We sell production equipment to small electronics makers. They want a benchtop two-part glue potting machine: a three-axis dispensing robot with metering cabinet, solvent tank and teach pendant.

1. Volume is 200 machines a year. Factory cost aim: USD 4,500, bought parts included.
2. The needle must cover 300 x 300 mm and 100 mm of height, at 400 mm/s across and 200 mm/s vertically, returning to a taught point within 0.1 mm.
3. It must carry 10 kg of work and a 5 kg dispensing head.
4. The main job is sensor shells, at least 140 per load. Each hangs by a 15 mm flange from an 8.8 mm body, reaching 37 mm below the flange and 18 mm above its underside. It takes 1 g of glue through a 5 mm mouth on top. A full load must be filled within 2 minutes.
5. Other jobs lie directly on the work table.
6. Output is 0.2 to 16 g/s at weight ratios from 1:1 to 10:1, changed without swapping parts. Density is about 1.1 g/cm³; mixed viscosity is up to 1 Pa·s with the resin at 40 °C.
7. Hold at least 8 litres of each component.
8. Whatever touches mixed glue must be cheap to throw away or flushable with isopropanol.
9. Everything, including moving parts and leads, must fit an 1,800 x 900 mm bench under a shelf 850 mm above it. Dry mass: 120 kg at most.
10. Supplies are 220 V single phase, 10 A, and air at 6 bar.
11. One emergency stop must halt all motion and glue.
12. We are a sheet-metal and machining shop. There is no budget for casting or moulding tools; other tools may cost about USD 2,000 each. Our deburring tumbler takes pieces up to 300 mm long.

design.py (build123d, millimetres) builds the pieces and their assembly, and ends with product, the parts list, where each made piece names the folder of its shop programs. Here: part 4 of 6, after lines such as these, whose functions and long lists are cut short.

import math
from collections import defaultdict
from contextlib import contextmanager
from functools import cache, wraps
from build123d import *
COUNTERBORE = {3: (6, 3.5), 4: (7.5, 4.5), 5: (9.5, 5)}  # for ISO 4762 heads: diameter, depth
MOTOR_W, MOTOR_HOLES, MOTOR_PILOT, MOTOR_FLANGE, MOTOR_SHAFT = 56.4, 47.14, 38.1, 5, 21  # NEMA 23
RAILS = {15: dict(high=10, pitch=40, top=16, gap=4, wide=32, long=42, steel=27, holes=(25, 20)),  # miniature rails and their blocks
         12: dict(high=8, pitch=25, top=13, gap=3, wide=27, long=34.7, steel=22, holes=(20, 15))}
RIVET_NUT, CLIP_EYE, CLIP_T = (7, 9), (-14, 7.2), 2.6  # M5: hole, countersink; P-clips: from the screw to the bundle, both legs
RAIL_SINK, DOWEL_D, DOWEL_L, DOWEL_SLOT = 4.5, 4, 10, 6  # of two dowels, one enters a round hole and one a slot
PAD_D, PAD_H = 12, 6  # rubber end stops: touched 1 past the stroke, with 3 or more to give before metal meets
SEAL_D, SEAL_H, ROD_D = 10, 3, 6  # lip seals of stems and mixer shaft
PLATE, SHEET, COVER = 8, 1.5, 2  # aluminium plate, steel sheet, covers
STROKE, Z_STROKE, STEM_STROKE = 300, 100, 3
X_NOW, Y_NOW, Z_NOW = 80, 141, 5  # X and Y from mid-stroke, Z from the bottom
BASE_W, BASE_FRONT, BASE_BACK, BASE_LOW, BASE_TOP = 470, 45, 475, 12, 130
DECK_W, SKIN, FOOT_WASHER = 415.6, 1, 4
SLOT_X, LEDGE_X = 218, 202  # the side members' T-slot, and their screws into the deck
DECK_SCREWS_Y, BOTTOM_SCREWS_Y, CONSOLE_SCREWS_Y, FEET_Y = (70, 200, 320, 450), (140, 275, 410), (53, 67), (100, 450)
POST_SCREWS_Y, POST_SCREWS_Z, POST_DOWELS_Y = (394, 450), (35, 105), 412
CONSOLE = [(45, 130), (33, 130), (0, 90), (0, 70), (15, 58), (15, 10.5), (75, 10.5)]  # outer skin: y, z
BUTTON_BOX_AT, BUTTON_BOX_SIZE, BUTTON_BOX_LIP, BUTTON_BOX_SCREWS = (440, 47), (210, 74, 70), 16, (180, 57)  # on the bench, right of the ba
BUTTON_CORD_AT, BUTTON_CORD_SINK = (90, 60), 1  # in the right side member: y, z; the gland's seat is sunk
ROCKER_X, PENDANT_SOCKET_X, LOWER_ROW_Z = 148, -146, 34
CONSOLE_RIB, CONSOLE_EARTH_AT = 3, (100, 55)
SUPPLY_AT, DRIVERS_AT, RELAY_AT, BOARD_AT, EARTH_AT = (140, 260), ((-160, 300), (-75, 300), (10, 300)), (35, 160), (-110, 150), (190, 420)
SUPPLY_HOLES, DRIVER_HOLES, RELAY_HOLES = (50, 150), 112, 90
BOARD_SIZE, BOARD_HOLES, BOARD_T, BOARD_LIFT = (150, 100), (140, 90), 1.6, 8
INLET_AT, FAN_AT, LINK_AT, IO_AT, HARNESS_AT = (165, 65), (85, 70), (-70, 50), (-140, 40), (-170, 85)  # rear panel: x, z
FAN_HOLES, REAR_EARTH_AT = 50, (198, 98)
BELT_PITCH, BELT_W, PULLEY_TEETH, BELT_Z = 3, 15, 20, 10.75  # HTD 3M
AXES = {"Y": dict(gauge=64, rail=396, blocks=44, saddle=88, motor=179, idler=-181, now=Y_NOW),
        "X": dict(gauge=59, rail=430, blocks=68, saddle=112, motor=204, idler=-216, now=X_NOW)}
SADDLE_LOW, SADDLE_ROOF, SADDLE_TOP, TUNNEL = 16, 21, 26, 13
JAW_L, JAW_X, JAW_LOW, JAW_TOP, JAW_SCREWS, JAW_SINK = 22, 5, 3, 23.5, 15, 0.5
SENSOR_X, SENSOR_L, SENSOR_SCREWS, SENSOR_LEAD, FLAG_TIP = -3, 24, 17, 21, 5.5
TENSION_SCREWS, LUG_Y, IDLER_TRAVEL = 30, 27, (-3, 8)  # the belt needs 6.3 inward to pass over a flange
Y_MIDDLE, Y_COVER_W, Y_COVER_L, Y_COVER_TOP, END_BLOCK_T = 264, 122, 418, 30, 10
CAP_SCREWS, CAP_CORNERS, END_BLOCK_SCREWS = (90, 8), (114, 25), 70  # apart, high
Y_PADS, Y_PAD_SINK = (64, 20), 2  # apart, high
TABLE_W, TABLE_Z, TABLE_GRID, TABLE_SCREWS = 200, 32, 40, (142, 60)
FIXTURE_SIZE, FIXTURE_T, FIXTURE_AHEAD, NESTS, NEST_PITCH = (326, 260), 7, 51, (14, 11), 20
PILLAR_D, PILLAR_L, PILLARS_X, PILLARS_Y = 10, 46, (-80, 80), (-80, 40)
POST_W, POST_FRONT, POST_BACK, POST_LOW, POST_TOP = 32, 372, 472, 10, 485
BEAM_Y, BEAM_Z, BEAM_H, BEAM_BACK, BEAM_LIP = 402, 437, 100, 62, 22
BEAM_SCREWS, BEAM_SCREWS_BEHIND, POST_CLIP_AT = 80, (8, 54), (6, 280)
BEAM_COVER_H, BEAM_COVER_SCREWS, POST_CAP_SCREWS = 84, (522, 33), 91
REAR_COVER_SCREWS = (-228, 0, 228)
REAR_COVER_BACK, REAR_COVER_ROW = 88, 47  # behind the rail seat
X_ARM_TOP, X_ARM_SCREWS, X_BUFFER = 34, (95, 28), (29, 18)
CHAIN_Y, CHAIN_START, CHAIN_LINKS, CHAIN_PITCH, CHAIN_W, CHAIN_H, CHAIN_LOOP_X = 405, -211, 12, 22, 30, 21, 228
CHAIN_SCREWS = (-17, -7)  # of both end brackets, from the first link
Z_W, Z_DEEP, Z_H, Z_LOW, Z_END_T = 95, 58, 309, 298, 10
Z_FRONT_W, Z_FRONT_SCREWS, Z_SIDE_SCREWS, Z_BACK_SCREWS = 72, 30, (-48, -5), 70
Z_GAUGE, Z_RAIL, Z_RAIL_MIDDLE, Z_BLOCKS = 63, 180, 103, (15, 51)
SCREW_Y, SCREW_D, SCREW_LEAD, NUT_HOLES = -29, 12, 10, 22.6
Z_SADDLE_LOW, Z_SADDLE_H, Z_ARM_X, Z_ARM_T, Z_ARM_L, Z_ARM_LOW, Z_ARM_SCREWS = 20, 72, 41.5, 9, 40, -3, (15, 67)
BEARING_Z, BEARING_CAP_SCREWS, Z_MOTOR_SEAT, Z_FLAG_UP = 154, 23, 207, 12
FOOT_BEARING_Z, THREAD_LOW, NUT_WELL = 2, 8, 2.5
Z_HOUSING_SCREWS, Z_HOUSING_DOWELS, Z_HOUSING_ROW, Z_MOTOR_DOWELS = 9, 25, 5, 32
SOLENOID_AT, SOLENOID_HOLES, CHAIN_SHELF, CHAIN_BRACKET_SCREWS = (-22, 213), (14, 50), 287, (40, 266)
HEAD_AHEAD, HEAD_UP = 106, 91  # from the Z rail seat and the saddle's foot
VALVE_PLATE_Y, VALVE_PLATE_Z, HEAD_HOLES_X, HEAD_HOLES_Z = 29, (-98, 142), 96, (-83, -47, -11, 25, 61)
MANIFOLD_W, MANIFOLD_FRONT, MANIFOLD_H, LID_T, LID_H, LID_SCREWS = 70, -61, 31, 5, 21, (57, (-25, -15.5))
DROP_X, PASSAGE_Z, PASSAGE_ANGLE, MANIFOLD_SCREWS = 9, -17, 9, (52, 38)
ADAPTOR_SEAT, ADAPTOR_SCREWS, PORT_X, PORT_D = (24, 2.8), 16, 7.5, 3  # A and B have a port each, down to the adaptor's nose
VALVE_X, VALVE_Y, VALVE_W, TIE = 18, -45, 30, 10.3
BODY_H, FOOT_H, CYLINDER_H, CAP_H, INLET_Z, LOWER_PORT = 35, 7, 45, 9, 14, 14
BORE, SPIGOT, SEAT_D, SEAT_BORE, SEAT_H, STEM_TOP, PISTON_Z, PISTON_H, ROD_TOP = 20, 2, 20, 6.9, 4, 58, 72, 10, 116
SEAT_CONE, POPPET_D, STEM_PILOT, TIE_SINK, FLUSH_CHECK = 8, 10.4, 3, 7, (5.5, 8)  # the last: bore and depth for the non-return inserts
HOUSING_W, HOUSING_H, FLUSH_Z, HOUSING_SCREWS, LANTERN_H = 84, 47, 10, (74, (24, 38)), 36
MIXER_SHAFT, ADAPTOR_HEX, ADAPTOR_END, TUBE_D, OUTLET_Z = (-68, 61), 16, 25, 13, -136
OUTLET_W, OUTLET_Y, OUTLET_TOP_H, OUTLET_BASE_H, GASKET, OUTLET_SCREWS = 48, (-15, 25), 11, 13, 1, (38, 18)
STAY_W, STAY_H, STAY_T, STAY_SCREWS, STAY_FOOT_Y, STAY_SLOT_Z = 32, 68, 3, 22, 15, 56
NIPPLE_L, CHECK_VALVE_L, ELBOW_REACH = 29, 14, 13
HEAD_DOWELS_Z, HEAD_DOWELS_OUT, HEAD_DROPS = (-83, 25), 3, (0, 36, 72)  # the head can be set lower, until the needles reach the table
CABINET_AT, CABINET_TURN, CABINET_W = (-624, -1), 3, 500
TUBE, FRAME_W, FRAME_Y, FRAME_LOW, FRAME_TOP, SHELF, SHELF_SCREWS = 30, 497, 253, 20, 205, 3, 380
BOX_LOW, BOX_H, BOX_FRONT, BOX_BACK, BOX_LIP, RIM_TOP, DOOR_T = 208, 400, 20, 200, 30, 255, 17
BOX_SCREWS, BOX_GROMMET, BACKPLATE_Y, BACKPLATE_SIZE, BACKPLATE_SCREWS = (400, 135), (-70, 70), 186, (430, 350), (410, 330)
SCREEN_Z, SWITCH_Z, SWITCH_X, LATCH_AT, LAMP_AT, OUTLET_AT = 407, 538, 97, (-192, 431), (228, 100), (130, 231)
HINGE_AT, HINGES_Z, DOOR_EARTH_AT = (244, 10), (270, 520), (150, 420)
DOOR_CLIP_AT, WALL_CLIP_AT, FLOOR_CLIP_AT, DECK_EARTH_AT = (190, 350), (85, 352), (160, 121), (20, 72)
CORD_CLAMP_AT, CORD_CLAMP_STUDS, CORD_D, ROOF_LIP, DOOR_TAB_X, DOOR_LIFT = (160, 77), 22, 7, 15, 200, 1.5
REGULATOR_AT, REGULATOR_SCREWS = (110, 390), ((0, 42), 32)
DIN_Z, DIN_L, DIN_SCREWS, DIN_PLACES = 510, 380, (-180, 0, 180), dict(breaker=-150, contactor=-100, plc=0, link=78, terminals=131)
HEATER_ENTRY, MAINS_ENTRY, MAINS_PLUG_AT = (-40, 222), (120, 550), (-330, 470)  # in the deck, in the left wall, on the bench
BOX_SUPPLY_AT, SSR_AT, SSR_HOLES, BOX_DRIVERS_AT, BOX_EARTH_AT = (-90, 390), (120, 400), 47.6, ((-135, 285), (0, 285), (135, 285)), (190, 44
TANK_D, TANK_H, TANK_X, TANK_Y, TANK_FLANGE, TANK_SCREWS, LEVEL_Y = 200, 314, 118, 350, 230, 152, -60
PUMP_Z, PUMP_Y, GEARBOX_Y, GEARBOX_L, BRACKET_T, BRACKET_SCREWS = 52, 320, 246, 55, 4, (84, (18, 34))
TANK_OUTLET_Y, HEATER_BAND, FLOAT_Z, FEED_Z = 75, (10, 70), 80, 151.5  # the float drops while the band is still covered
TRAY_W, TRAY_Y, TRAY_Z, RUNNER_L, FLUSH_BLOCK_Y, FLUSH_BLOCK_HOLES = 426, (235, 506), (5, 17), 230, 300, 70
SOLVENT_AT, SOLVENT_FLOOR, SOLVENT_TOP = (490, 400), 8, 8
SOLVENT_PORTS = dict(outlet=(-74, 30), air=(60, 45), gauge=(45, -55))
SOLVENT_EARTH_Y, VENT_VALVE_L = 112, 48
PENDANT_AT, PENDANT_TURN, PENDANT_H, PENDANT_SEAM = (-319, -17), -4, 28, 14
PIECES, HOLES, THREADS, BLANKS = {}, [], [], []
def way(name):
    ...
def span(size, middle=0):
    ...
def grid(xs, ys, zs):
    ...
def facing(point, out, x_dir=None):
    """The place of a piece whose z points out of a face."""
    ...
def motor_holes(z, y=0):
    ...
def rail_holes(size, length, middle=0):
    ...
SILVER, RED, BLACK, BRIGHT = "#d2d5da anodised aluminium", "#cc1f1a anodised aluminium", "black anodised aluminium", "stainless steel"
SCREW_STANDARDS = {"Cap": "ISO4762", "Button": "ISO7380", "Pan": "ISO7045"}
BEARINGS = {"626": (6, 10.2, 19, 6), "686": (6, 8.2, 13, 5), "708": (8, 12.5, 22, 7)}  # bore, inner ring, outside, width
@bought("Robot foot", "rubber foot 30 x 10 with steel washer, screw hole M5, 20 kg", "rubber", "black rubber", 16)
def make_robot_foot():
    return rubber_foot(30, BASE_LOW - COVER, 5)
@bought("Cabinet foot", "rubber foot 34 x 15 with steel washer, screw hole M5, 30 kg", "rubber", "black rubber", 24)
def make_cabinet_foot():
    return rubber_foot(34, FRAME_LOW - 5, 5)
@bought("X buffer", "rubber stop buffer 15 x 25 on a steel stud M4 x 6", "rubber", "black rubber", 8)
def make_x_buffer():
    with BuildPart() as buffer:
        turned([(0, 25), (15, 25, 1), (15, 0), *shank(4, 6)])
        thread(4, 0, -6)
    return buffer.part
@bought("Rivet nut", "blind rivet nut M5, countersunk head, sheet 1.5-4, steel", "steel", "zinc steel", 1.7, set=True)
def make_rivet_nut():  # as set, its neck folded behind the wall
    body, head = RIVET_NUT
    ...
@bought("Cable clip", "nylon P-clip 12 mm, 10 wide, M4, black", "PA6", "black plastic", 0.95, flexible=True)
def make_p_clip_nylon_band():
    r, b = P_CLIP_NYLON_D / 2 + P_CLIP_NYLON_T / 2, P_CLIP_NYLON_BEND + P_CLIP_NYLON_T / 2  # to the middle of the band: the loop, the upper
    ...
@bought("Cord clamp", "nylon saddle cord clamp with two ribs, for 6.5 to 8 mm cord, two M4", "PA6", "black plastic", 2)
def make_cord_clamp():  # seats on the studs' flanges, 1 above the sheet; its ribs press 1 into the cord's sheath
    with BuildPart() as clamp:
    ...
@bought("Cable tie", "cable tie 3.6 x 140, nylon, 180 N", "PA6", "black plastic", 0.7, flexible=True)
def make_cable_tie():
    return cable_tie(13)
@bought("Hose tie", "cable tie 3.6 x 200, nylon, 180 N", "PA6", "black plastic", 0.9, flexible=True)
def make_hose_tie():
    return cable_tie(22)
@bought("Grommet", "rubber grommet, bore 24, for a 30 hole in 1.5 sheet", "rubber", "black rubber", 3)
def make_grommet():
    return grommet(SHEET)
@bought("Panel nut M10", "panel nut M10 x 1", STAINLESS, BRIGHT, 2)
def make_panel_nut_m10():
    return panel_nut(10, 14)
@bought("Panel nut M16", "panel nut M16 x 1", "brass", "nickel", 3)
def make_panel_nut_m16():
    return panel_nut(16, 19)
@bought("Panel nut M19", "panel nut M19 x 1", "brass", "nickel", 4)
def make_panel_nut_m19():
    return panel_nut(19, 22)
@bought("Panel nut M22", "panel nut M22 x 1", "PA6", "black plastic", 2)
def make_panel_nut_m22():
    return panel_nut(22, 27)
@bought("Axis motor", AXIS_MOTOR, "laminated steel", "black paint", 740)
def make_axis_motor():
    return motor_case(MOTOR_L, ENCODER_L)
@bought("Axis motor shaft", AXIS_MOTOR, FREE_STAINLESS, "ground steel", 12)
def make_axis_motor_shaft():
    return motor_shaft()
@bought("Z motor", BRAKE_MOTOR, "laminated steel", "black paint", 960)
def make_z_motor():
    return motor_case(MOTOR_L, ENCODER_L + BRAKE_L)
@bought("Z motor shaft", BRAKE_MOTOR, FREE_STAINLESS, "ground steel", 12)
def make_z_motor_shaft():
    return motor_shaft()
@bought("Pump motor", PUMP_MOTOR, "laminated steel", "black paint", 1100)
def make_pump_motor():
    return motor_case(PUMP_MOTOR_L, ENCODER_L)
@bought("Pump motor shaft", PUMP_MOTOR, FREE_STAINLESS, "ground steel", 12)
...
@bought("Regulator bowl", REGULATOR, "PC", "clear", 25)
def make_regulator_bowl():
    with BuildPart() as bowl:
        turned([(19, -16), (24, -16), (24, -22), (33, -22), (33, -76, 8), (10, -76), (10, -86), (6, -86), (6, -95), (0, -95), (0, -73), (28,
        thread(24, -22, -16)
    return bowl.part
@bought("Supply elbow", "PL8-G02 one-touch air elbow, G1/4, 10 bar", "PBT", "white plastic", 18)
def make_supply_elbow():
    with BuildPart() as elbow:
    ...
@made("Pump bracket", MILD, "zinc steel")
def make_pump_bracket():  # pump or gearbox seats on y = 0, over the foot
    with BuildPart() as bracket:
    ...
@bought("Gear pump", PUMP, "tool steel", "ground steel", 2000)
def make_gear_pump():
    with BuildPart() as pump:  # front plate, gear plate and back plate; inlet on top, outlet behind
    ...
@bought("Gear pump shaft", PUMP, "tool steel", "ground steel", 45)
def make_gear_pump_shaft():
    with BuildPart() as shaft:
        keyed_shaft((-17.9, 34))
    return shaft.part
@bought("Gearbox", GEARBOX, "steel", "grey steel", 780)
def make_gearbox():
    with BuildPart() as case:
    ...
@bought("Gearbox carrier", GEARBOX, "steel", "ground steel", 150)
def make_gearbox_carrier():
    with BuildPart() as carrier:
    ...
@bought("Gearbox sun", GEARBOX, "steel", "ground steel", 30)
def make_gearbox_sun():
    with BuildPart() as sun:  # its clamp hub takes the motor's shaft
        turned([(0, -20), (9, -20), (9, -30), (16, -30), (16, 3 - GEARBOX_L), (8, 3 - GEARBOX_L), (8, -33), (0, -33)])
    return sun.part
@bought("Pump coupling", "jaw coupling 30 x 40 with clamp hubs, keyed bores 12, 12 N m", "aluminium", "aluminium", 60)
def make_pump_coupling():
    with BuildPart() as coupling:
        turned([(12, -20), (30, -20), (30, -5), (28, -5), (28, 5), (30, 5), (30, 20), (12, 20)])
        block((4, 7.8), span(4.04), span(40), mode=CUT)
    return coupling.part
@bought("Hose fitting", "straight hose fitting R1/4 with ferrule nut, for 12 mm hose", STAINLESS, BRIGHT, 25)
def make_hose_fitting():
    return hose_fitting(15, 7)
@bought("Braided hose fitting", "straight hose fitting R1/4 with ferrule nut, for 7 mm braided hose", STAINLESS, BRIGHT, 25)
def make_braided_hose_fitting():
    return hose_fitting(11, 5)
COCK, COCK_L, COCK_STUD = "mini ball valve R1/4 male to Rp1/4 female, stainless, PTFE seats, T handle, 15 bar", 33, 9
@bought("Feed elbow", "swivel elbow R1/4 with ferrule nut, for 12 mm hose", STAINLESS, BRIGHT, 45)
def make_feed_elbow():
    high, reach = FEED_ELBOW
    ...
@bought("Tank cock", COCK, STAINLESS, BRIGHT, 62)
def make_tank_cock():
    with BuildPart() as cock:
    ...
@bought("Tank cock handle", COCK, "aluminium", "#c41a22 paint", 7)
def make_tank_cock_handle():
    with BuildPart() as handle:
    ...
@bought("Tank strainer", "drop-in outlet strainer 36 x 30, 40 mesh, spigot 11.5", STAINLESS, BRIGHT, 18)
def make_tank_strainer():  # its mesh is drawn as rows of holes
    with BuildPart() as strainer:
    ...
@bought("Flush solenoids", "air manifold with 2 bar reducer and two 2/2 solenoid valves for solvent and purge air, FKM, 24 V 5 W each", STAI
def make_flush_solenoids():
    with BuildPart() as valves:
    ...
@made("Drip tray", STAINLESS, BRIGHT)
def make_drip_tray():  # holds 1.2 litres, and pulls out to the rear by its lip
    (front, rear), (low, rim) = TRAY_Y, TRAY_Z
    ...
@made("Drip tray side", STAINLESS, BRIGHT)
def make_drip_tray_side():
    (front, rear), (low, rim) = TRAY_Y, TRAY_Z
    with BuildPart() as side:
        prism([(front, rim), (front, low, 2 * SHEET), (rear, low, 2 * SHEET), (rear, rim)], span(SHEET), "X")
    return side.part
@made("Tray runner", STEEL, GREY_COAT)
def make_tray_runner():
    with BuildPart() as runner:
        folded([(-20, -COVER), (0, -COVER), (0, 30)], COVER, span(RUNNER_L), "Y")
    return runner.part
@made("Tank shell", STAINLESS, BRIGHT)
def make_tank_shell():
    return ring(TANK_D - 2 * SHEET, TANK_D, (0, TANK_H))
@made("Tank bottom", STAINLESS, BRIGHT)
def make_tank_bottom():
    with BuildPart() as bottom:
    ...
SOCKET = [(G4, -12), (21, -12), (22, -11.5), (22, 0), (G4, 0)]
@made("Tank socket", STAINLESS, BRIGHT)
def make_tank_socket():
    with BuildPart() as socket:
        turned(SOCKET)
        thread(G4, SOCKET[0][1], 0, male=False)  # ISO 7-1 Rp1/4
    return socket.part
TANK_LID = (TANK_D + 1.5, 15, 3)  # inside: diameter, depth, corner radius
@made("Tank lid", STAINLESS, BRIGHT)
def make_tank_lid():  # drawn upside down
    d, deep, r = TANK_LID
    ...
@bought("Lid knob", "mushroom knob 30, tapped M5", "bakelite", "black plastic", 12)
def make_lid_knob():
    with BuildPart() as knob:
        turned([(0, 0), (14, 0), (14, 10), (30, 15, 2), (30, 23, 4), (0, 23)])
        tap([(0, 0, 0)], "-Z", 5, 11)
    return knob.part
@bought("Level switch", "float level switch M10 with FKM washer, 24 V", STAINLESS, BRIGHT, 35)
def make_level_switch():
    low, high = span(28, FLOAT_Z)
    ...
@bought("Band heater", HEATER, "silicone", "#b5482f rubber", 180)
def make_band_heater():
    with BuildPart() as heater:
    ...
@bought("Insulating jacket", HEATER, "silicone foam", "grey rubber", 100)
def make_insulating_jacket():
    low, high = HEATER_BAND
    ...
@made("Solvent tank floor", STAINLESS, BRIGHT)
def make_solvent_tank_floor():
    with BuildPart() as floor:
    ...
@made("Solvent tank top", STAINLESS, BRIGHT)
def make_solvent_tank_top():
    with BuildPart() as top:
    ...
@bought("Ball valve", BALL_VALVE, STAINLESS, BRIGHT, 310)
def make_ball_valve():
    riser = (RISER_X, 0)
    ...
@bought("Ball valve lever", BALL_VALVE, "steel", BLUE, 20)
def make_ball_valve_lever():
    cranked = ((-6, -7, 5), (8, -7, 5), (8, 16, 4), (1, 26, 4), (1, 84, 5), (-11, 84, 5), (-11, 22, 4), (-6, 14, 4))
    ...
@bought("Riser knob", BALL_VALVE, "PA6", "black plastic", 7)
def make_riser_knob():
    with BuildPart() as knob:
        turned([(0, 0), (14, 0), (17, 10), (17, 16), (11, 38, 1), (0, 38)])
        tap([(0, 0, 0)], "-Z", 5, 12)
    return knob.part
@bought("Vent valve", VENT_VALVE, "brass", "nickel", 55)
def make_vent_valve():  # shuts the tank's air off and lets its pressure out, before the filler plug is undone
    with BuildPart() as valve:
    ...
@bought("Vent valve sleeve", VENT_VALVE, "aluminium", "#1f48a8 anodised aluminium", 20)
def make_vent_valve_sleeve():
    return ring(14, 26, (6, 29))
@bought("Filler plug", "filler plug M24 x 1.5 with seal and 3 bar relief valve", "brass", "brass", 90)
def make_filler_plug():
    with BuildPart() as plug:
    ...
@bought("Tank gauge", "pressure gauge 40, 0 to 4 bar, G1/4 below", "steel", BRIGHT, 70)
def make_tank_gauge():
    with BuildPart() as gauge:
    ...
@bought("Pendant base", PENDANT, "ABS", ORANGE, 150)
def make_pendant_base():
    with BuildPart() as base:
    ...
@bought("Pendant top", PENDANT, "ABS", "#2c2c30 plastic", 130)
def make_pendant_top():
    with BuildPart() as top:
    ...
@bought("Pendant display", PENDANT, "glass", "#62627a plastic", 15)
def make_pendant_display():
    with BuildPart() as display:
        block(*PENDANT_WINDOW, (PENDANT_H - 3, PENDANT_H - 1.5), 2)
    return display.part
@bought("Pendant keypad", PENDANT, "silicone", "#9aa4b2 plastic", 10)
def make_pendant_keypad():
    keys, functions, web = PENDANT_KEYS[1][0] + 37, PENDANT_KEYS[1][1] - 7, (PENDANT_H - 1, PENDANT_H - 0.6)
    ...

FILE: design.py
# ---------------------------------------------------------------- Placing, in the order of assembly

PLACES, BODIES, JOINS, ORDER = defaultdict(list), defaultdict(list, frame=[]), [], []
HERE = [dict(frame=Location(), body="frame", steps=ORDER)]
FLIP = Rot(180, 0, 0)


@contextmanager
def within(frame=None, body=None):
    HERE.append(HERE[-1] | dict(frame=frame or HERE[-1]["frame"], body=body or HERE[-1]["body"]))
    yield
    HERE.pop()


def spot(frame, *point):
    return [round(v, 3) for v in (frame * Pos(*point)).position]


def heading(frame, vector):
    return [round(v, 6) for v in (frame * Pos(way(vector) if isinstance(vector, str) else vector)).position - frame.position]


def step(copies, come, travel=60, frame=None, **more):
    """come: the side that the copies come from, a list of moves outward, or None for a belt."""
    frame = frame or HERE[-1]["frame"]
    how = {"in_place": "wound"} if come is None else {"path": [heading(frame, m) for m in come]} if isinstance(come, list) else {"from": heading(frame, come), "travel": travel}
    HERE[-1]["steps"].append({"put": copies, **how, **more})


@contextmanager
def group(name, come, travel=200, **more):
    """Built aside, then put as one."""
    steps = []
    HERE.append(HERE[-1] | dict(steps=steps))
    yield
    HERE.pop()
    HERE[-1]["steps"].append({"group": name, "steps": steps})
    step(["@" + name], come, travel, **more)


def copy_of(name, place=Location(), body=None):
    PLACES[name].append(HERE[-1]["frame"] * (place if isinstance(place, Location) else Pos(place)))
    BODIES[body or HERE[-1]["body"]].append(f"{name}-{len(PLACES[name])}")
    return f"{name}-{len(PLACES[name])}"


def put(name, places=Location(), come="+Z", travel=60, body=None, join=None):
    copies = [copy_of(name, p, body) for p in (places if isinstance(places, list) else [places])]
    step(copies, come, travel)
    if join:
        JOINS.extend([c, *join] for c in copies)
    return copies[-1]


def unit(parts, place=Location(), come="+Z", travel=60):
    """The parts of one bought unit, each a name or (name, body); come is in the unit's own coordinates."""
    copies = [copy_of(p, place) if isinstance(p, str) else copy_of(p[0], place, p[1]) for p in parts]
    step(copies, come, travel, HERE[-1]["frame"] * place)
    return copies

def standard(name, size, **more):
    PIECES[name] = {"bought": size, **more}
    return name


def screws(kind, m, length, points, out, path=None):
    name = standard(f"{kind} screw M{m}x{length}", f"{SCREW_STANDARDS[kind]} M{m}x{length}", finish="blackened steel" if kind == "Cap" else BRIGHT)
    return put(name, [facing(p, out) for p in points], path or out, length + 10)


def sunk(m, length, points, out, path=None):
    """Cap screws in their counterbores."""
    return screws("Cap", m, length, [Vector(p) - way(out) * COUNTERBORE[m][1] for p in points], out, path)


def dowels(points, out, host, stands=DOWEL_L / 2):
    name = standard(f"Dowel {DOWEL_D}x{DOWEL_L}", f"ISO2338 {DOWEL_D}x{DOWEL_L}")
    put(name, [facing(Vector(p) - way(out) * (DOWEL_L - stands), out) for p in points], out, 20, join=(host, "press"))


def pads(points, out, host):
    put(standard(f"Buffer {PAD_D}x{PAD_H}", f"FOOT {PAD_D}x{PAD_H}"), [facing(p, -way(out)) for p in points], out, 20, join=(host, "glue"))


def clinch_nuts(m, points, out, host, path=None):
    put(standard(f"Clinch nut M{m}", f"CLINCH M{m}"), [facing(p, out) for p in points], path or out, 10, join=(host, "press"))


def rivet_nuts(points, out, host):
    put("Rivet nut", [facing(p, out) for p in points], out, 20, join=(host, "stake"))


def weld_stud(place, host, way_in="+Z"):
    """Welded on before coating, and masked."""
    with within(place):
        put("Weld stud", (0, 0, -1), way_in, 20, join=(host, "weld"))


def on_stud(name, place, way_in="+Z"):
    beside, thick = (CLIP_EYE[0], CLIP_T) if name == "Cable clip" else (0, 1)
    with within(place):
        put(name, (beside, 0, 0), way_in, 20)
        put("Nut M4", (0, 0, thick), way_in, 20)


def o_rings(bore, cord, places, come="+Z"):
    return put(standard(f"O ring {bore}x{cord}", f"ORING {bore}x{cord}", material="rubber FKM"), places, come, 30)


def bearing(size, place, turning, come="+Z"):
    names = [f"Bearing {size} {half}" for half in ("inner", "outer")]
    for name in names:
        PIECES.setdefault(name, {"bought": f"BEARING {size}"})
    return unit([(names[0], turning), names[1]], place, come, 40)


def in_panel(parts, place, m, wall=SHEET):
    """A unit through a panel, and its nut behind."""
    copies = unit(parts, place)
    unit([f"Panel nut M{m}"], place * Pos(0, 0, -wall), "-Z", 45)
    return copies


def cord_grip(place, wall, way_in="-Z"):
    unit(["Gland body", "Gland seal", "Gland dome nut"], place)
    unit(["Gland locknut"], place * Pos(0, 0, CABLE_GLAND_PANEL - wall), way_in, 20)


Y_AXIS = Pos(0, Y_MIDDLE, BASE_TOP - SKIN)
X_AXIS = facing((0, BEAM_Y, BEAM_Z), "-Y", "-Z")
TABLE = Y_AXIS * Pos(0, Y_NOW, TABLE_Z)
FIXTURE = TABLE * Pos(0, -FIXTURE_AHEAD, PLATE + PILLAR_L)
POST_CLIP = facing((POST_CLIP_AT[0] - (BASE_W + POST_W) / 2, POST_BACK, POST_CLIP_AT[1]), "+Y", "+X")
BUNDLE = [Vector(p) for p in ((-302, 390, 70), (-275, 400, 195), (-304, CHAIN_Y + 3, 320))]  # corners of the tied cables beside the left post
BUNDLE_ARCH, HOSE_TIE = 55, facing((39, 330, 629), "+Y", "-Z")
CABLE_TIES = [Pos(BUNDLE[1] - (4, 0, 0)), Pos(BUNDLE[2] + (0, 0, 40)),
              Pos(BUNDLE[2].X + BUNDLE_ARCH, CHAIN_Y + 4, BEAM_Z + (BEAM_H + CHAIN_H) / 2 - BUNDLE_ARCH) * Rot(0, 55, 0) * Pos(-BUNDLE_ARCH - 1, 0, 0)]
Z_UNIT = Pos(X_NOW, Z_SEAT_Y, Z_LOW)
Z_SLIDE = Z_UNIT * Pos(0, 0, Z_SADDLE_LOW + Z_NOW)
HEAD = Z_SLIDE * Pos(0, -HEAD_AHEAD, HEAD_UP)
VALVES = {"A": HEAD * Pos(VALVE_X, VALVE_Y, 0), "B": HEAD * Pos(-VALVE_X, VALVE_Y, 0) * Rot(0, 0, 180)}
SOLENOID = Z_UNIT * Pos(-Z_W / 2 - COVER, *SOLENOID_AT)
TWIN_ELBOWS = [facing((-11, -17.5, 22), "-Y", (-0.8, 0, 1)), facing((-11, -17.5, 40), "-Y", "+Z")]
TEE = HEAD * Pos(-38, VALVE_PLATE_Y, VALVE_PLATE_Z[1] - 7)
CABINET = Pos(*CABINET_AT, 0) * Rot(0, 0, CABINET_TURN)
PUMPS = {"A": -TANK_X, "B": TANK_X}
SOLVENT = Pos(*SOLVENT_AT, SOLVENT_FLOOR + TANK_H + SOLVENT_TOP)
SOLVENT_RISER, SOLVENT_AIR = Pos(*SOLVENT_PORTS["outlet"], 0), Pos(*SOLVENT_PORTS["air"], VENT_VALVE_L)
SOLVENT_EARTH, CONSOLE_EARTH = Pos(*SOLVENT_AT, SOLVENT_FLOOR) * Pos(0, SOLVENT_EARTH_Y, 0), Pos(*CONSOLE_EARTH_AT, BASE_LOW + 1)
PENDANT_PLACE = Pos(*PENDANT_AT, 0) * Rot(0, 0, PENDANT_TURN)
BUTTON_BOX = Pos(*BUTTON_BOX_AT, PAD_H + SHEET)
OUTLET_LOW = OUTLET_Z - OUTLET_TOP_H - GASKET - OUTLET_BASE_H


def motor_screws(m, length, place):
    with within(HERE[-1]["frame"] * place):
        screws("Cap", m, length, motor_holes(-MOTOR_FLANGE), "-Z")


def fit_belt_axis(axis, moving, pins):
    a = AXES[axis]
    at, rotor = Pos(0, a["motor"], -PLATE), f"{axis} rotor"
    with group(f"{axis} motor", "-Z", 100):
        unit(["Axis motor", ("Axis motor shaft", rotor)], at)
        with within(body=rotor):
            put("Pulley", (0, a["motor"], BELT_Z))
            put(standard("Set screw M4x4", "ISO4026 M4x4"), facing((7.5, a["motor"], BELT_Z - 12.75), "+X"), "+X", 30)
    motor_screws(4, 12, at)
    put("Tension slider", (0, a["idler"], -PLATE), "-Z")
    put("Tension lug", (0, a["idler"] + LUG_Y, -PLATE), "-Z")
    screws("Cap", 4, 16, grid(span(TENSION_SCREWS), (a["idler"], a["idler"] + LUG_Y), -2 * PLATE), "-Z")
    screws("Cap", 4, 25, [(0, a["idler"] + 35, -1.5 * PLATE)], "+Y")
    unit(["Idler bearing", ("Idler pulley", f"{axis} idler")], Pos(0, a["idler"], BELT_Z))
    put("Home sensor", (SENSOR_X, -STROKE / 2, 0))
    screws("Button", 3, 8, grid(SENSOR_X, span(SENSOR_SCREWS, -STROKE / 2), 2.5), "+Z")
    put(f"{axis} belt", (0, 0, BELT_Z), None)
    slide = HERE[-1]["frame"] * Pos(0, a["now"], 0)
    with within(slide, moving):  # clamped in the open
        with group(f"{axis} jaw", [(-2, 0, 0), (0, 0, 40)]):
            put("Belt jaw")
            put("Home flag", come="-X")
            screws("Button", 3, 5, clamp_screws(JAW_BACK - 1), "-X")
        put("Belt clamp plate", come=[(3, 0, 0), (0, 0, 40)])
        screws("Button", 3, 8, clamp_screws(JAW_LAND + COVER), "+X", [(12, 0, 0), (0, 0, 40)])
    put(f"{axis} rail", grid(span(a["gauge"]), 0, 0))
    screws("Cap", 3, 12, grid(span(a["gauge"]), rail_holes(15, a["rail"]), RAILS[15]["high"] - RAIL_SINK), "+Z")
    with within(slide, moving):
        for y, end in zip(span(a["blocks"]), ("-Y", "+Y")):
            put(f"{axis} rail block", grid(span(a["gauge"]), y, 0), end, 360)
        with group(f"{axis} saddle", "+Z", 60):
            dowels(pins, "+Z", put(f"{axis} saddle"))
        sunk(3, 10, saddle_screws(axis, SADDLE_TOP), "+Z")
        screws("Button", 3, 8, grid(JAW_X, span(JAW_SCREWS), SADDLE_TOP - JAW_SINK), "+Z")


def fit_deck():
    with within(Y_AXIS):
        deck = put("Deck plate")
    for side, name in ((-1, "Left side member"), (1, "Right side member")):
        with group(name.lower(), (side, 0, 0), 60):
            dowels(base_dowels(side), (side, 0, 0), put(name))
    screws("Cap", 4, 12, grid(span(2 * LEDGE_X), DECK_SCREWS_Y, BASE_TOP - SKIN - PLATE - 6), "-Z")
    with within(Y_AXIS):
        put("Deck skin", join=(deck, "glue"))
        fit_belt_axis("Y", "table", grid(span(TABLE_SCREWS[0]), 0, TABLE_Z))
        ends = [Rot(0, 0, turn) * Pos(0, -Y_COVER_L / 2, 0) for turn in (0, 180)]
        for end in ends:
            with within(Y_AXIS * end), group(f"Y end {len(PLACES['Y end wall']) + 1}", "+Z", 40):
                pads(y_pads(END_BLOCK_T - Y_PAD_SINK), "+Y", put("Y end wall"))
        screws("Cap", 4, 16, grid(span(END_BLOCK_SCREWS), span(Y_COVER_L - END_BLOCK_T), -PLATE), "-Z")
        put("Y cover")
        for end in ends:
            with within(Y_AXIS * end):
                put("Y end cap", come="-Y")
                screws("Pan", 4, 10, grid(span(CAP_SCREWS[0]), -COVER, CAP_SCREWS[1]), "-Y")
                screws("Button", 3, 8, grid(span(CAP_CORNERS[0]), -COVER, CAP_CORNERS[1]), "-Y")
    with within(TABLE, "table"):
        put("Table")
        sunk(4, 12, grid(*map(span, TABLE_SCREWS), PLATE), "+Z")


def fit_d_sub(name, place, holes):
    with within(place):
        put(name, (0, 0, -SHEET), "-Z", 20)
        put("Jack post", grid(span(holes), 0, 0))


def fit_plug(place):
    with within(place):
        put("Pendant plug")
        put("Plug screw", grid(span(25), 0, 14))


PENDANT_PORT = facing((PENDANT_SOCKET_X, CONSOLE[4][0], LOWER_ROW_Z), "-Y", "+X")
PENDANT_INLET = PENDANT_PLACE * facing((0, 7, PENDANT_SEAM), "-Y", "+X")
PENDANT_PLUGS = [port * Pos(0, 0, 4.5) for port in (PENDANT_PORT, PENDANT_INLET)]


def fit_console():
    with group("console", "-Y", 100):
        console = put("Console")
        for side in (-1, 1):  # TIG welded and dressed
            put("Console rib", (side * ((BASE_W - CONSOLE_RIB) / 2 - SHEET), 0, 0), (side, 0, 0), join=(console, "weld"))
        weld_stud(CONSOLE_EARTH, console)
        on_stud("Earth tag", CONSOLE_EARTH)
        for side in (-1, 1):
            put("Console cheek", (side * (BASE_W - SHEET) / 2, 0, 0), (side, 0, 0))
            screws("Button", 3, 5, cheek_screws(side * BASE_W / 2), (side, 0, 0))
        switch, _ = unit(["Power switch", "Power rocker"], facing((ROCKER_X, CONSOLE[4][0], LOWER_ROW_Z), "-Y", "+X"))
        JOINS.append([switch, console, "snap"])
        fit_d_sub("Pendant socket", PENDANT_PORT, 25)
    screws("Pan", 4, 10, grid(span(2 * SLOT_X), CONSOLE_SCREWS_Y, BASE_LOW - SHEET), "-Z")


def fit_electronics():
    low = BASE_LOW - COVER
    cord_grip(facing((BASE_W / 2 - BUTTON_CORD_SINK, *BUTTON_CORD_AT), "+X", "+Y"), 4 - BUTTON_CORD_SINK, [(0, 0, -30), (0, -120, 0)])
    with group("bottom panel", "-Z", 80), within(Pos(0, 0, BASE_LOW)):
        panel = put("Bottom panel")
        put(standard("Standoff M3x10", "STANDOFF M3x10"), board_screws(-COVER, BOARD_AT), "-Z", join=(panel, "press"))
        clinch_nuts(4, [*unit_screws(-COVER), (*EARTH_AT, -COVER)], "-Z", panel)
        put("Motion board", (*BOARD_AT, BOARD_LIFT))
        screws("Button", 3, 8, board_screws(BOARD_LIFT + BOARD_T, BOARD_AT), "+Z")
        put("Power supply", (*SUPPLY_AT, 0))
        screws("Pan", 4, 6, [Vector(p) + SUPPLY_AT for p in supply_screws(-COVER)], "-Z")
        put("Motor driver", [(*at, 0) for at in DRIVERS_AT])
        put("Safety relay", (*RELAY_AT, 0))
        screws("Pan", 4, 8, unit_screws(4), "+Z")
        put("Earth tag", (*EARTH_AT, 0))
        screws("Pan", 4, 6, [(*EARTH_AT, 1)], "+Z")
    screws("Pan", 4, 10, grid(span(2 * SLOT_X), BOTTOM_SCREWS_Y, low), "-Z")
    put("Robot foot", [Pos(p) * FLIP for p in grid(span(2 * SLOT_X), FEET_Y, low)], "-Z")
    screws("Cap", 5, 12, grid(span(2 * SLOT_X), FEET_Y, low - FOOT_WASHER), "-Z")
    with group("rear panel", "+Y", 80):
        put("Rear panel", (0, BASE_BACK, 0))
        put("Mains inlet", at_rear(INLET_AT) * Pos(0, 0, -SHEET), "-Y")
        put("Fan", facing((FAN_AT[0], BASE_BACK, FAN_AT[1]), "-Y", "+X"), "-Y")
        skin = BASE_BACK + SHEET
        screws("Button", 3, 8, grid(span(40, INLET_AT[0]), skin, INLET_AT[1]) + grid(span(FAN_HOLES, FAN_AT[0]), skin, span(FAN_HOLES, FAN_AT[1])), "+Y")
        screws("Pan", 4, 10, [at_rear(REAR_EARTH_AT).position], "+Y")
        with within(REAR_EARTH):
            put("Earth tag")
            put(standard("Nut M4", "ISO4032 M4", finish=BRIGHT), (0, 0, 1))
        in_panel(["Link socket"], at_rear(LINK_AT), 16)
        fit_d_sub("IO socket", at_rear(IO_AT), 63.5)
        put("Grommet", at_rear(HARNESS_AT), "+Y")
    screws("Pan", 4, 10, grid(span(BASE_W - 10), skin, POST_SCREWS_Z), "+Y")


def at_rear(at):
    return facing((at[0], BASE_BACK + SHEET, at[1]), "+Y", "-X")


REAR_EARTH = at_rear(REAR_EARTH_AT) * Pos(0, 0, -SHEET) * FLIP


def fit_post(side, name):
    """It slides on to its dowels from the side, and is screwed to the beam."""
    with within(Pos(side * (BASE_W + POST_W) / 2, POST_Y, 0)):
        with group(name.lower(), (side, 0, 0), 60):
            put(name)
            unit(["X buffer"], facing(x_buffer_seat(side), (-side, 0, 0)), travel=12)
            put("Post cap", (0, 0, POST_TOP))
            screws("Button", 4, 8, grid(0, span(POST_CAP_SCREWS), POST_TOP + COVER), "+Z")
        screws("Cap", 6, 16, post_screws(side * (POST_WALL - POST_W / 2))[1], (side, 0, 0))


def screw_beam_cover(side):
    screws("Button", 4, 8, grid(side * BEAM_COVER_SCREWS[0] / 2, POST_FRONT - COVER, span(BEAM_COVER_SCREWS[1], BEAM_Z)), "-Y")


def screw_post_to_base(side):
    screws("Cap", 6, 16, grid(side * (BASE_W / 2 + POST_WALL), POST_SCREWS_Y, POST_SCREWS_Z), (side, 0, 0))


def fit_beam():
    with within(X_AXIS):
        beam = put("Beam")
        for side in (-1, 1):
            dowels(beam_dowels(side), (0, side, 0), beam)
        fit_belt_axis("X", "carriage", grid(span(X_ARM_SCREWS[0]), 0, X_ARM_TOP))
    fit_post(-1, "Left post")
    put("Beam cover", (0, POST_FRONT, BEAM_Z), "-Y")
    screw_beam_cover(-1)
    with within(X_AXIS):
        put("Beam rear cover", come="-Z")
        for side in (-1, 1):
            screws("Button", 4, 8, grid(side * (BEAM_H / 2 + COVER), REAR_COVER_SCREWS, -REAR_COVER_ROW), (side, 0, 0))


def fit_z_unit():
    upright = lambda x, z: facing((x, 0, z), "-Y", "+X")
    with group("Z back plate", "-Y", 80):
        put("Z back plate")
        with group("Z bearing housing", "-Y", 60):
            dowels(housing_row(Z_HOUSING_DOWELS, 0), "+Y", put("Z bearing housing", (0, SCREW_Y, BEARING_Z)))
        sunk(4, 12, housing_row(Z_HOUSING_SCREWS, PLATE), "+Y")
        clinch_nuts(4, grid(CHAIN_SCREWS, CHAIN_Y - Z_SEAT_Y, CHAIN_SHELF - COVER), "-Z", put("Chain bracket", come="+Y"))
        screws("Button", 4, 8, grid(span(CHAIN_BRACKET_SCREWS[0]), PLATE + COVER, CHAIN_BRACKET_SCREWS[1]), "+Y")
    sunk(4, 12, x_arm_screws(0), "-Y")
    put("Z rail", [upright(x, Z_RAIL_MIDDLE) for x in span(Z_GAUGE)], "-Y")
    screws("Cap", 3, 10, grid(span(Z_GAUGE), RAIL_SINK - RAILS[12]["high"], rail_holes(12, Z_RAIL, Z_RAIL_MIDDLE)), "-Y")
    home = Z_SADDLE_LOW + Z_STROKE + Z_FLAG_UP
    put("Home sensor", upright(SENSOR_X, home), "-Y")
    screws("Button", 3, 8, grid(SENSOR_X, -2.5, span(SENSOR_SCREWS, home)), "-Y")
    with within(Z_SLIDE, "head"):
        for z in reversed(Z_BLOCKS):
            put("Z rail block", [upright(x, z) for x in span(Z_GAUGE)], "-Z", 120)
        with group("Z saddle", "-Y", 60):
            put("Z saddle")
            put("Z flag", facing((0, Z_SADDLE_BACK, Z_FLAG_UP), "-Y", "+X"), "+Y")
            screws("Button", 3, 5, grid(JAW_X, Z_SADDLE_BACK + 1, span(JAW_SCREWS, Z_FLAG_UP)), "+Y")
        sunk(3, 8, z_block_screws(Z_SADDLE_FRONT), "-Y")  # these and the rails' screws are drawn tight from the front, once the nut has been run to both bearings
        nut = copy_of("Ball nut", (0, SCREW_Y, 0))
    spindle = copy_of("Ball screw", (0, SCREW_Y, 0), "Z rotor")
    step([spindle, nut], "-Z", 200)
    with within(Z_SLIDE, "head"):
        sunk(4, 12, nut_screws(-8, SCREW_Y), "-Z")
    with within(Z_UNIT * Pos(0, SCREW_Y, BEARING_Z)):
        wide = BEARINGS["708"][3]
        for z in (0, wide):
            bearing("708", Pos(0, 0, z), "Z rotor")
        put("Bearing lock nut", (0, 0, 2 * wide), body="Z rotor")
        put("Z bearing cap", (0, 0, 2 * wide))
        screws("Cap", 3, 10, bearing_cap_screws(2 * wide + 3), "+Z")
        coupling = put("Coupling", (0, 0, 20.5), body="Z rotor", join=(spindle, "clamp"))
    inner, _ = bearing("686", Pos(0, SCREW_Y, FOOT_BEARING_Z), "Z rotor", "-Z")
    JOINS.append([inner, spindle, "press"])
    with group("Z foot plate", "-Z", 40):
        plate = put("Z foot plate")
        dowels([(0, 0, Z_PLATES[0])], "+Y", plate)
        pads(z_pads(Z_END_T), "+Z", plate)
    with group("Z motor plate", "-Y", 80):
        plate = put("Z motor plate", (0, 0, Z_MOTOR_SEAT - PLATE))
        dowels(grid(span(Z_MOTOR_DOWELS), 0, Z_PLATES[1]), "+Y", plate)
        pads(z_pads(Z_MOTOR_SEAT - PLATE), "-Z", plate)
    at = Pos(0, SCREW_Y, Z_MOTOR_SEAT) * Rot(0, 0, 90) * FLIP
    _, shaft = unit(["Z motor", ("Z motor shaft", "Z rotor")], at, "-Z", 140)
    JOINS.append([coupling, shaft, "clamp"])
    motor_screws(4, 12, at)
    put("Z top plate", (0, 0, Z_H - Z_END_T))
    sunk(4, 12, grid(span(Z_BACK_SCREWS), PLATE, Z_PLATES), "+Y", [(0, 150, 0)])
    put("Z front cover", (0, -Z_DEEP, 0), "-Y")
    screws("Button", 3, 8, grid(span(Z_FRONT_SCREWS), -Z_DEEP - COVER, Z_PLATES[::2]), "-Y")
    with within(Z_SLIDE, "head"):
        put("Z arm", grid(span(2 * Z_ARM_X), Z_SADDLE_FRONT, 0), "-Y")
        with group("Z slide plate", "-Y", 60):
            dowels(head_dowels(Z_SADDLE_FRONT - Z_ARM_L - PLATE), "-Y", put("Z slide plate", (0, Z_SADDLE_FRONT - Z_ARM_L, 0)), HEAD_DOWELS_OUT)
        sunk(4, 50, grid(span(2 * Z_ARM_X), Z_SADDLE_FRONT - Z_ARM_L - PLATE, Z_ARM_SCREWS), "-Y")
    with group("Z left cover", "-X", 60):
        cover = put("Z left cover", (-(Z_W + COVER) / 2, 0, 0))
        clinch_nuts(3, [(-Z_W / 2, SOLENOID_AT[0], SOLENOID_AT[1] + z) for z in SOLENOID_HOLES], "+X", cover)
        with within(SOLENOID):
            unit(["Solenoid valve", "Solenoid coil"], come="-X")
            screws("Cap", 3, 30, grid(-22, 0, SOLENOID_HOLES), "-X")
            put("Twin elbow", TWIN_ELBOWS, "-Y")
    put("Z right cover", ((Z_W + COVER) / 2, 0, 0), "+X")
    for side in (-1, 1):
        screws("Button", 3, 8, grid(side * (Z_W / 2 + COVER), Z_SIDE_SCREWS, Z_PLATES[::2]), (side, 0, 0))
    put("Drag chain end", (0, CHAIN_Y - Z_SEAT_Y, CHAIN_SHELF))
    screws("Button", 4, 8, grid(CHAIN_SCREWS, CHAIN_Y - Z_SEAT_Y, CHAIN_SHELF + 2), "+Z")


def fit_valve(letter, inlet, inlet_l):
    moving = f"stem {letter}"
    o_rings(14, 1.5, (0, 0, -0.6))
    with group(f"valve {letter}", "+Z", 30):  # built and tested aside
        body = put("Valve body")
        o_rings(9, 1.5, (0, 0, SEAT_H + 0.6), "-Z")
        put("Valve seat", come="-Z")
        put("Lip seal", Pos(0, 0, BODY_H - GLUE_SEAL_SINK) * FLIP, join=(body, "press"))
        put("Valve stem", come="-Z", travel=80, body=moving)
        foot = put("Cylinder foot", (0, 0, BODY_H))
        put("Lip seal", (0, 0, CYLINDER_Z + SPIGOT - SEAL_H), join=(foot, "press"))
        o_rings(BORE, 1, (0, 0, CYLINDER_Z + 0.4))
        put("Air cylinder", (0, 0, CYLINDER_Z))
        put("Valve spring", (0, 0, CYLINDER_Z + SPIGOT))
        with group(f"piston {letter}", "+Z", 40), within(body=moving):  # from above, so that its O-ring passes no port
            put("Valve piston")
            o_rings(16, 2, (0, 0, PISTON_Z + PISTON_H / 2))
        o_rings(BORE, 1, (0, 0, CAP_Z - 0.4))
        with group(f"cylinder cap {letter}", "+Z", 50):
            cap = put("Cylinder cap", (0, 0, CAP_Z))
            put("Lip seal", Pos(0, 0, CAP_Z - SPIGOT + SEAL_H) * FLIP, "-Z", join=(cap, "press"))
        screws("Cap", 4, 60, tie_screws(CAP_Z + CAP_H - TIE_SINK), "+Z")
        put("Stroke nut", (0, 0, STROKE_NUT_Z), body=moving)
        put("Lock knob", (0, 0, STROKE_NUT_Z + STROKE_NUT[-1][1]), body=moving)  # jammed against the stroke nut
    screws("Cap", 4, 95, tie_screws(CAP_Z + CAP_H - TIE_SINK, -1), "+Z")
    put("Air elbow", AIR_PORTS[letter], "+X")
    put(inlet, facing((VALVE_W / 2, 0, INLET_Z), "+X", "+Z"), "+X")
    put("Glue elbow", facing((VALVE_W / 2 + inlet_l, 0, INLET_Z), "+X", "+Z"), "+X")
    put(f"Hose end {letter}", (VALVE_W / 2 + inlet_l + ELBOW_REACH, 0, INLET_Z + 14))


AIR_PORTS = {letter: [facing((VALVE_W / 2, 0, CYLINDER_Z + LOWER_PORT), "+X", (0, lean, 1)), facing((VALVE_W / 2, 0, CAP_Z + CAP_H / 2), "+X", "+Z")]
             for letter, lean in (("A", 0.4), ("B", -0.4))}
FLUSH_PORTS = [facing((side * HOUSING_W / 2, 0, FLUSH_Z), (side, 0, 0), "+Z") for side in (1, -1)]


def fit_head():
    with group("mixing head", "-Y", 120):
        with group("spindle", "+Z"):
            put("Flush check valve", grid(span(2 * DROP_X), 0, 0), "-Z", 20, join=(put("Spindle housing"), "press"))
            with group("mixer shaft", "+Z", 130):
                shaft = put("Mixer shaft", body="mixer")
                for z in (HOUSING_H - 10, HOUSING_H - 4):
                    JOINS.append([bearing("626", Pos(0, 0, z), "mixer")[0], shaft, "press"])
        o_rings(6, 1.5, grid(span(2 * DROP_X), 0, 0.6), "-Z")
        with group("manifold", "-Z", 80):
            manifold = put("Manifold")
            dowels(MANIFOLD_DOWELS, "+Z", manifold)
            with group("mixer adaptor", "-Z", 40):
                adaptor = put("Mixer adaptor", (0, 0, -MANIFOLD_H))
                o_rings(PORT_D, 1.5, mixer_ports(ADAPTOR_FACE - 0.6))
            sunk(4, 30, adaptor_screws(0), "+Z")
        sunk(4, 35, grid(*map(span, MANIFOLD_SCREWS), -MANIFOLD_H), "-Z")
        put("Lip seal", Pos(0, 0, TUBE_TOP + SEAL_H) * FLIP, "-Z", join=(adaptor, "press"))  # over a fitting sleeve
        o_rings(7, 1.5, [facing((x, LID_Y - 0.6, PASSAGE_Z), "-Y") for x in span(2 * PASSAGE_X)], "-Y")
        put("Cleaning lid", (0, LID_Y, 0), "-Y")
        screws("Cap", 4, 12, lid_screws(MANIFOLD_FRONT), "-Y")
        put("Motor lantern", (0, 0, HOUSING_H))
        coupling = put("Coupling", (0, 0, MIXER_SHAFT[1] - 9.5), body="mixer", join=(shaft, "clamp"))
        at = Pos(0, 0, HOUSING_H + LANTERN_H) * Rot(0, 0, 90) * FLIP
        JOINS.append([coupling, unit(["Mixer motor", ("Mixer motor shaft", "mixer")], at, "-Z")[1], "clamp"])
        motor_screws(4, 50, at)
        put("Valve plate", (0, VALVE_PLATE_Y, 0), "+Y")
        screws("Cap", 4, 50, grid(span(HOUSING_SCREWS[0]), 13 - VALVE_PLATE_Y, HOUSING_SCREWS[1]), "-Y")
    sunk(5, 10, grid(span(HEAD_HOLES_X), VALVE_PLATE_Y, HEAD_HOLES_Z[2::2]), "-Y")
    with within(TEE):
        put("Solvent tee", come="-Y")
        screws("Pan", 4, 10, [(0, -4, 0)], "-Y")
    for letter, inlet, length in (("A", "Inlet nipple", NIPPLE_L), ("B", "Check valve", CHECK_VALVE_L)):
        with within(VALVES[letter]):
            fit_valve(letter, inlet, length)
    for port in FLUSH_PORTS:
        unit(["Needle valve", "Needle valve knob"], port)
    put("Mixing rotor", come="-Z", body="mixer", join=(shaft, "snap"))
    put("Mixing tube", come="-Z", travel=100)
    put("Mixer nut", (0, 0, TUBE_TOP - 7), "-Z", 100)
    with group("outlet block", "-Z", 30):
        put("Outlet top", (0, 0, OUTLET_Z))
        put("Outlet gasket", (0, 0, OUTLET_LOW + OUTLET_BASE_H), "-Z")
        put("Outlet base", (0, 0, OUTLET_LOW), "-Z")
        sunk(3, 16, outlet_screws(OUTLET_LOW), "-Z")
        put("Needle", [Pos(x, 0, OUTLET_LOW) * FLIP for x in span(NEST_PITCH)], "-Z")
        o_rings(8, 1.5, (0, 0, OUTLET_Z - 1.25))
        put("Outlet stay", (0, 0, OUTLET_Z))
        screws("Cap", 4, 12, grid(span(STAY_SCREWS), STAY_FOOT_Y, OUTLET_Z + STAY_T), "+Z")
    screws("Pan", 4, 8, grid(span(STAY_SCREWS), VALVE_PLATE_Y - STAY_T, OUTLET_Z + STAY_SLOT_Z), "-Y")


def fit_robot():
    with group("base", "+Z"):
        fit_deck()
        fit_console()
        fit_electronics()
    with group("gantry", [(-10, 0, 0), (0, 0, 200)]):  # lowered clear of the base, then pushed on to its dowels
        fit_beam()
        with within(Z_UNIT, "carriage"):
            fit_z_unit()
        with within(HEAD, "head"):
            fit_head()
        with within(Pos(CHAIN_START, CHAIN_Y, BEAM_Z + BEAM_H / 2)):
            put("Drag chain")
            screws("Button", 4, 8, grid(CHAIN_SCREWS, 0, 2), "+Z")
    screw_post_to_base(-1)
    fit_post(1, "Right post")
    screw_post_to_base(1)
    screw_beam_cover(1)
    with within(POST_CLIP):
        put("Cable clip", (CLIP_EYE[0], 0, 0))
        screws("Pan", 4, 10, [(0, 0, CLIP_T)], "+Z")
    with within(TABLE, "table"):
        put("Fixture pillar", grid(PILLARS_X, PILLARS_Y, PLATE), travel=12)
    with within(FIXTURE, "table"):
        with group("fixture", "-Y", 400):
            plate = put("Fixture plate")
            put("Workpiece", nests(FIXTURE_T), join=(plate, "rests"))
        screws("Button", 5, 16, grid(PILLARS_X, [y + FIXTURE_AHEAD for y in PILLARS_Y], FIXTURE_T), "+Z")


FRAME_SIDES = [Pos(0, FRAME_Y, 0) * Rot(0, 0, turn) for turn in (0, 90, 180, 270)]


def fit_frame():
    """MIG welded and powder coated; then the rivet nuts are set."""
    half = FRAME_PITCH / 2
    legs, tubes = [], []
    for side in FRAME_SIDES:
        legs.append(put("Frame leg", side * Pos(half, -half, FRAME_LOW)))
        put("Foot pad", side * Pos(half, -half, FRAME_LOW), "-Z", join=(legs[-1], "weld"))
    for k, side in enumerate(FRAME_SIDES):
        with within(CABINET * side):
            for z in FRAME_RAILS_Z:
                tubes.append(put("Frame tube", Pos(0, -half, z) * Rot(0, 90, 0), "-Y", join=(legs[k], "weld")))
                JOINS.append([tubes[-1], legs[k - 1], "weld"])
    with group("pump shelf", [(0, 0, 5), (0, -520, 0)]):
        shelf = put("Pump shelf", (0, 0, SHELF_TOP))
        for m, points in shelf_nuts(SHELF_TOP - SHELF).items():
            clinch_nuts(m, points, "-Z", shelf)
    JOINS.extend([shelf, tube, "weld"] for tube in tubes[::4])
    for turn, tube in ((0, tubes[2]), (180, tubes[6])):
        put("Tray runner", Pos(0, TRAY_Y[0] + RUNNER_L / 2, TRAY_Z[0]) * Rot(0, 0, turn) * Pos(half - TUBE / 2, 0, 0), "-Z", join=(tube, "weld"))
    for k, side in enumerate(FRAME_SIDES):
        with within(CABINET * side):
            for x, leg in ((half, legs[k]), (-half, legs[k - 1])):
                rivet_nuts(grid(x, -FRAME_W / 2, FRAME_RAILS_Z), "-Y", leg)
            for z, tube in zip(FRAME_RAILS_Z, tubes[2 * k:]):
                rivet_nuts([(0, -FRAME_W / 2, z)], "-Y", tube)
            if k:  # the deck is screwed to the side and rear tubes
                rivet_nuts(grid(span(SHELF_SCREWS), -half, FRAME_TOP), "+Z", tubes[2 * k + 1])
    corners = grid(span(FRAME_PITCH), span(FRAME_PITCH, FRAME_Y), FRAME_LOW - 5)
    put("Cabinet foot", [Pos(p) * FLIP for p in corners], "-Z")
    screws("Cap", 5, 12, [Vector(p) - (0, 0, FOOT_WASHER) for p in corners], "-Z")


def pump_place(x):
    return facing((x, PUMP_Y, SHELF_TOP + PUMP_Z), "-Y", "+X")


def fit_pump(letter, x):
    slow, fast = f"pump {letter} shaft", f"pump {letter} rotor"
    brackets = [Pos(0, 0, SHELF_TOP) * at for at in bracket_places(x)]
    with group(f"pump {letter}", "+Z"):
        put("Pump bracket", brackets[0])
        with within(CABINET * pump_place(x)):
            _, shaft = unit(["Gear pump", ("Gear pump shaft", slow)], come="-Z")
            screws("Cap", 5, 12, motor_holes(BRACKET_T), "+Z")
            coupling = put("Pump coupling", (0, 0, (PUMP_Y - GEARBOX_Y) / 2), body=slow, join=(shaft, "clamp"))
            unit(["Feed elbow"], facing((0, 35, -30), "+Y", (x, 0, 0)))
            unit(["Hose fitting" if letter == "A" else "Braided hose fitting"], facing((0, 0, -60), "-Z"))
        with group(f"pump drive {letter}", "-Y", 60):
            put("Pump bracket", brackets[1])
            with within(CABINET * facing((x, GEARBOX_Y, SHELF_TOP + PUMP_Z), "+Y", "+X")):
                _, carrier, sun = unit(["Gearbox", ("Gearbox carrier", slow), ("Gearbox sun", fast)], come="-Z")
                screws("Cap", 5, 12, motor_holes(BRACKET_T), "+Z")
                _, rotor = unit(["Pump motor", ("Pump motor shaft", fast)], Pos(0, 0, -GEARBOX_L), "-Z")
                motor_screws(4, 12, Pos(0, 0, -GEARBOX_L))
                JOINS.extend([[sun, rotor, "clamp"], [coupling, carrier, "clamp"]])
    screws("Cap", 5, 10, [(at * Pos(p)).position for at in brackets for p in bracket_screws(BRACKET_T)], "+Z")

def fit_tank(letter, x):
    with within(CABINET * Pos(x, TANK_Y, BOX_LOW)):
        with group(f"tank {letter}", "+Z", 60):  # TIG welded
            bottom = put("Tank bottom")
            put("Tank socket", (0, TANK_OUTLET_Y, 0), "-Z", join=(bottom, "weld"))
            shell = put("Tank shell", (0, 0, SHELF), join=(bottom, "weld"))
            in_panel(["Level switch"], Pos(0, LEVEL_Y, SHELF), 10, SHELF)
        screws("Cap", 5, 10, tank_screws(SHELF), "+Z")
        unit(["Tank cock", "Tank cock handle"], facing((0, TANK_OUTLET_Y, SOCKET[0][1]), "-Z", "-X"), [(0, 0, 35), (0, 150, 0)])  # reached with the back panel off
        put("Feed elbow", facing((0, TANK_OUTLET_Y, SOCKET[0][1] - COCK_L), "-Z", (x, 0, 0)), [(0, 0, -12), (0, 150, 0)])
        put("Tank strainer", (0, TANK_OUTLET_Y, SHELF), travel=340, join=(bottom, "rests"))
        if letter == "A":
            JOINS.append([unit(["Band heater", "Insulating jacket"], travel=340)[0], shell, "clamp"])
        top = SHELF + TANK_H + TANK_LID_SITS
        with group(f"lid {letter}", "+Z", 40):
            put("Tank lid", Pos(0, 0, top) * FLIP, join=(shell, "rests"))
            put("Lid knob", (0, 0, top + 1))
            screws("Pan", 5, 10, [(0, 0, top)], "-Z")


TANK_LID_SITS = round(TANK_LID[2] - math.sqrt(TANK_LID[2] ** 2 - (TANK_LID[2] - (TANK_LID[0] - TANK_D) / 2) ** 2), 2)


def on_backplate(x, z, turn=0):
    return facing((x, BACKPLATE_Y, z), "-Y", "+X") * Rot(0, 0, turn)


def on_door(x, z):
    return facing((x, 0, z), "-Y", "+X")


DOOR_EARTH, DOOR_CLIP = (CABINET * on_door(*at) * Pos(0, 0, -SHEET - 1) * FLIP for at in (DOOR_EARTH_AT, DOOR_CLIP_AT))
DECK_EARTH = CABINET * facing((*DECK_EARTH_AT, FRAME_TOP - 1), "-Z", "-Y")
WALL_CLIP = CABINET * facing((CABINET_W / 2 - SHEET - 1, *WALL_CLIP_AT), "-X", "+Y")
FLOOR_CLIP, CORD_CLAMP = (CABINET * facing((*at, BOX_LOW + SHEET + 1), "+Z", "+Y") for at in (FLOOR_CLIP_AT, CORD_CLAMP_AT))
REGULATOR_PLACE = CABINET * Pos(CABINET_W / 2 + REGULATOR_OUT, *REGULATOR_AT)
REGULATOR_ELBOWS = [facing((0, -20, 0), "-Y", "-Z"), facing((0, LUBRICATOR_Y + 20, 0), "+Y", "-Z")]


def fit_box():
    half, by_the_door = CABINET_W / 2, [(0, 0, 40), (-200, 0, 0)]
    with group("box", "+Z", 60):  # TIG welded and dressed
        shell = put("Box shell")
        floor = put("Box floor", (0, 0, BOX_LOW), "-Z", join=(shell, "weld"))
        put("Box roof", Pos(0, 0, BOX_LOW + BOX_H) * Rot(0, 180, 0), join=(shell, "weld"))
        put("Hinge pin half", grid(*HINGE_AT, HINGES_Z), "-Y", join=(shell, "weld"))
        weld_stud(WALL_CLIP, shell, by_the_door)
        for at in (FLOOR_CLIP, *(CORD_CLAMP * Pos(x, 0, 0) for x in span(CORD_CLAMP_STUDS))):
            weld_stud(at, floor, by_the_door)
        put(standard("Standoff M4x12", "STANDOFF M4x12"), [facing(p, "-Y") for p in backplate_screws(BOX_BACK)], "+Y", join=(shell, "press"))
        with group("backplate", "-Y"):
            clinch_nuts(4, din_screws(BACKPLATE_Y + COVER) + box_unit_screws(BACKPLATE_Y + COVER), "+Y", put("Backplate", (0, BACKPLATE_Y, 0)))
            din = put("DIN rail", on_backplate(0, DIN_Z), "-Y")
            put("Earth tag", on_backplate(*BOX_EARTH_AT), "-Y")
            screws("Pan", 4, 6, din_screws(BACKPLATE_Y - 1), "-Y")
            for name, x in zip(("Circuit breaker", "Contactor", "PLC", "Link terminals", "Terminal block"), DIN_PLACES.values()):
                put(name, on_backplate(x, DIN_Z), "-Y", join=(din, "snap"))
            put("Power supply", on_backplate(*BOX_SUPPLY_AT, -90), "-Y")
            screws("Pan", 4, 6, grid(span(SUPPLY_HOLES[1], BOX_SUPPLY_AT[0]), BACKPLATE_Y + COVER, span(SUPPLY_HOLES[0], BOX_SUPPLY_AT[1])), "+Y")
            put("Heater relay", on_backplate(*SSR_AT), "-Y")
            for name, at in zip(("Motor driver", "Motor driver", "Mixer driver"), BOX_DRIVERS_AT):
                put(name, on_backplate(*at, -90), "-Y")
            screws("Pan", 4, 8, box_unit_screws(BACKPLATE_Y - 4), "-Y")
        screws("Pan", 4, 8, backplate_screws(BACKPLATE_Y), "-Y")
        for at in (WALL_CLIP, FLOOR_CLIP):
            on_stud("Cable clip", at, by_the_door)
        with within(CORD_CLAMP):
            put("Cord clamp", come=by_the_door)
            put("Nut M4", grid(span(CORD_CLAMP_STUDS), 0, 4), by_the_door)
        unit(["Grommet"], facing((half, *OUTLET_AT), "+X"))
        unit(["Grommet"], Pos(*BOX_GROMMET, BOX_LOW + SHEET))
        cord_grip(facing((-half, *MAINS_ENTRY), "-X", "+Y"), SHEET, [(0, 0, -40), (-200, 0, 0)])
        in_panel(["Alarm lamp"], Pos(*LAMP_AT, BOX_LOW + BOX_H), 22)
        with within(REGULATOR_PLACE):
            step([*(copy_of(f"Regulator {part}") for part in ("body", "bonnet")), copy_of("Regulator gauge", facing((21, 0, 4), "+X", "+Y")),
                  *(copy_of("Regulator side plate", (x, 0, 0)) for x in span(38)),
                  *(copy_of("Regulator bowl", (0, y, 0)) for y in (0, LUBRICATOR_Y))], "+X")
            for at in REGULATOR_ELBOWS:
                unit(["Supply elbow"], at)
        screws("Pan", 4, 6, regulator_screws(half - SHEET), "-X", [(-45, 0, 0), (0, -220, 0)])
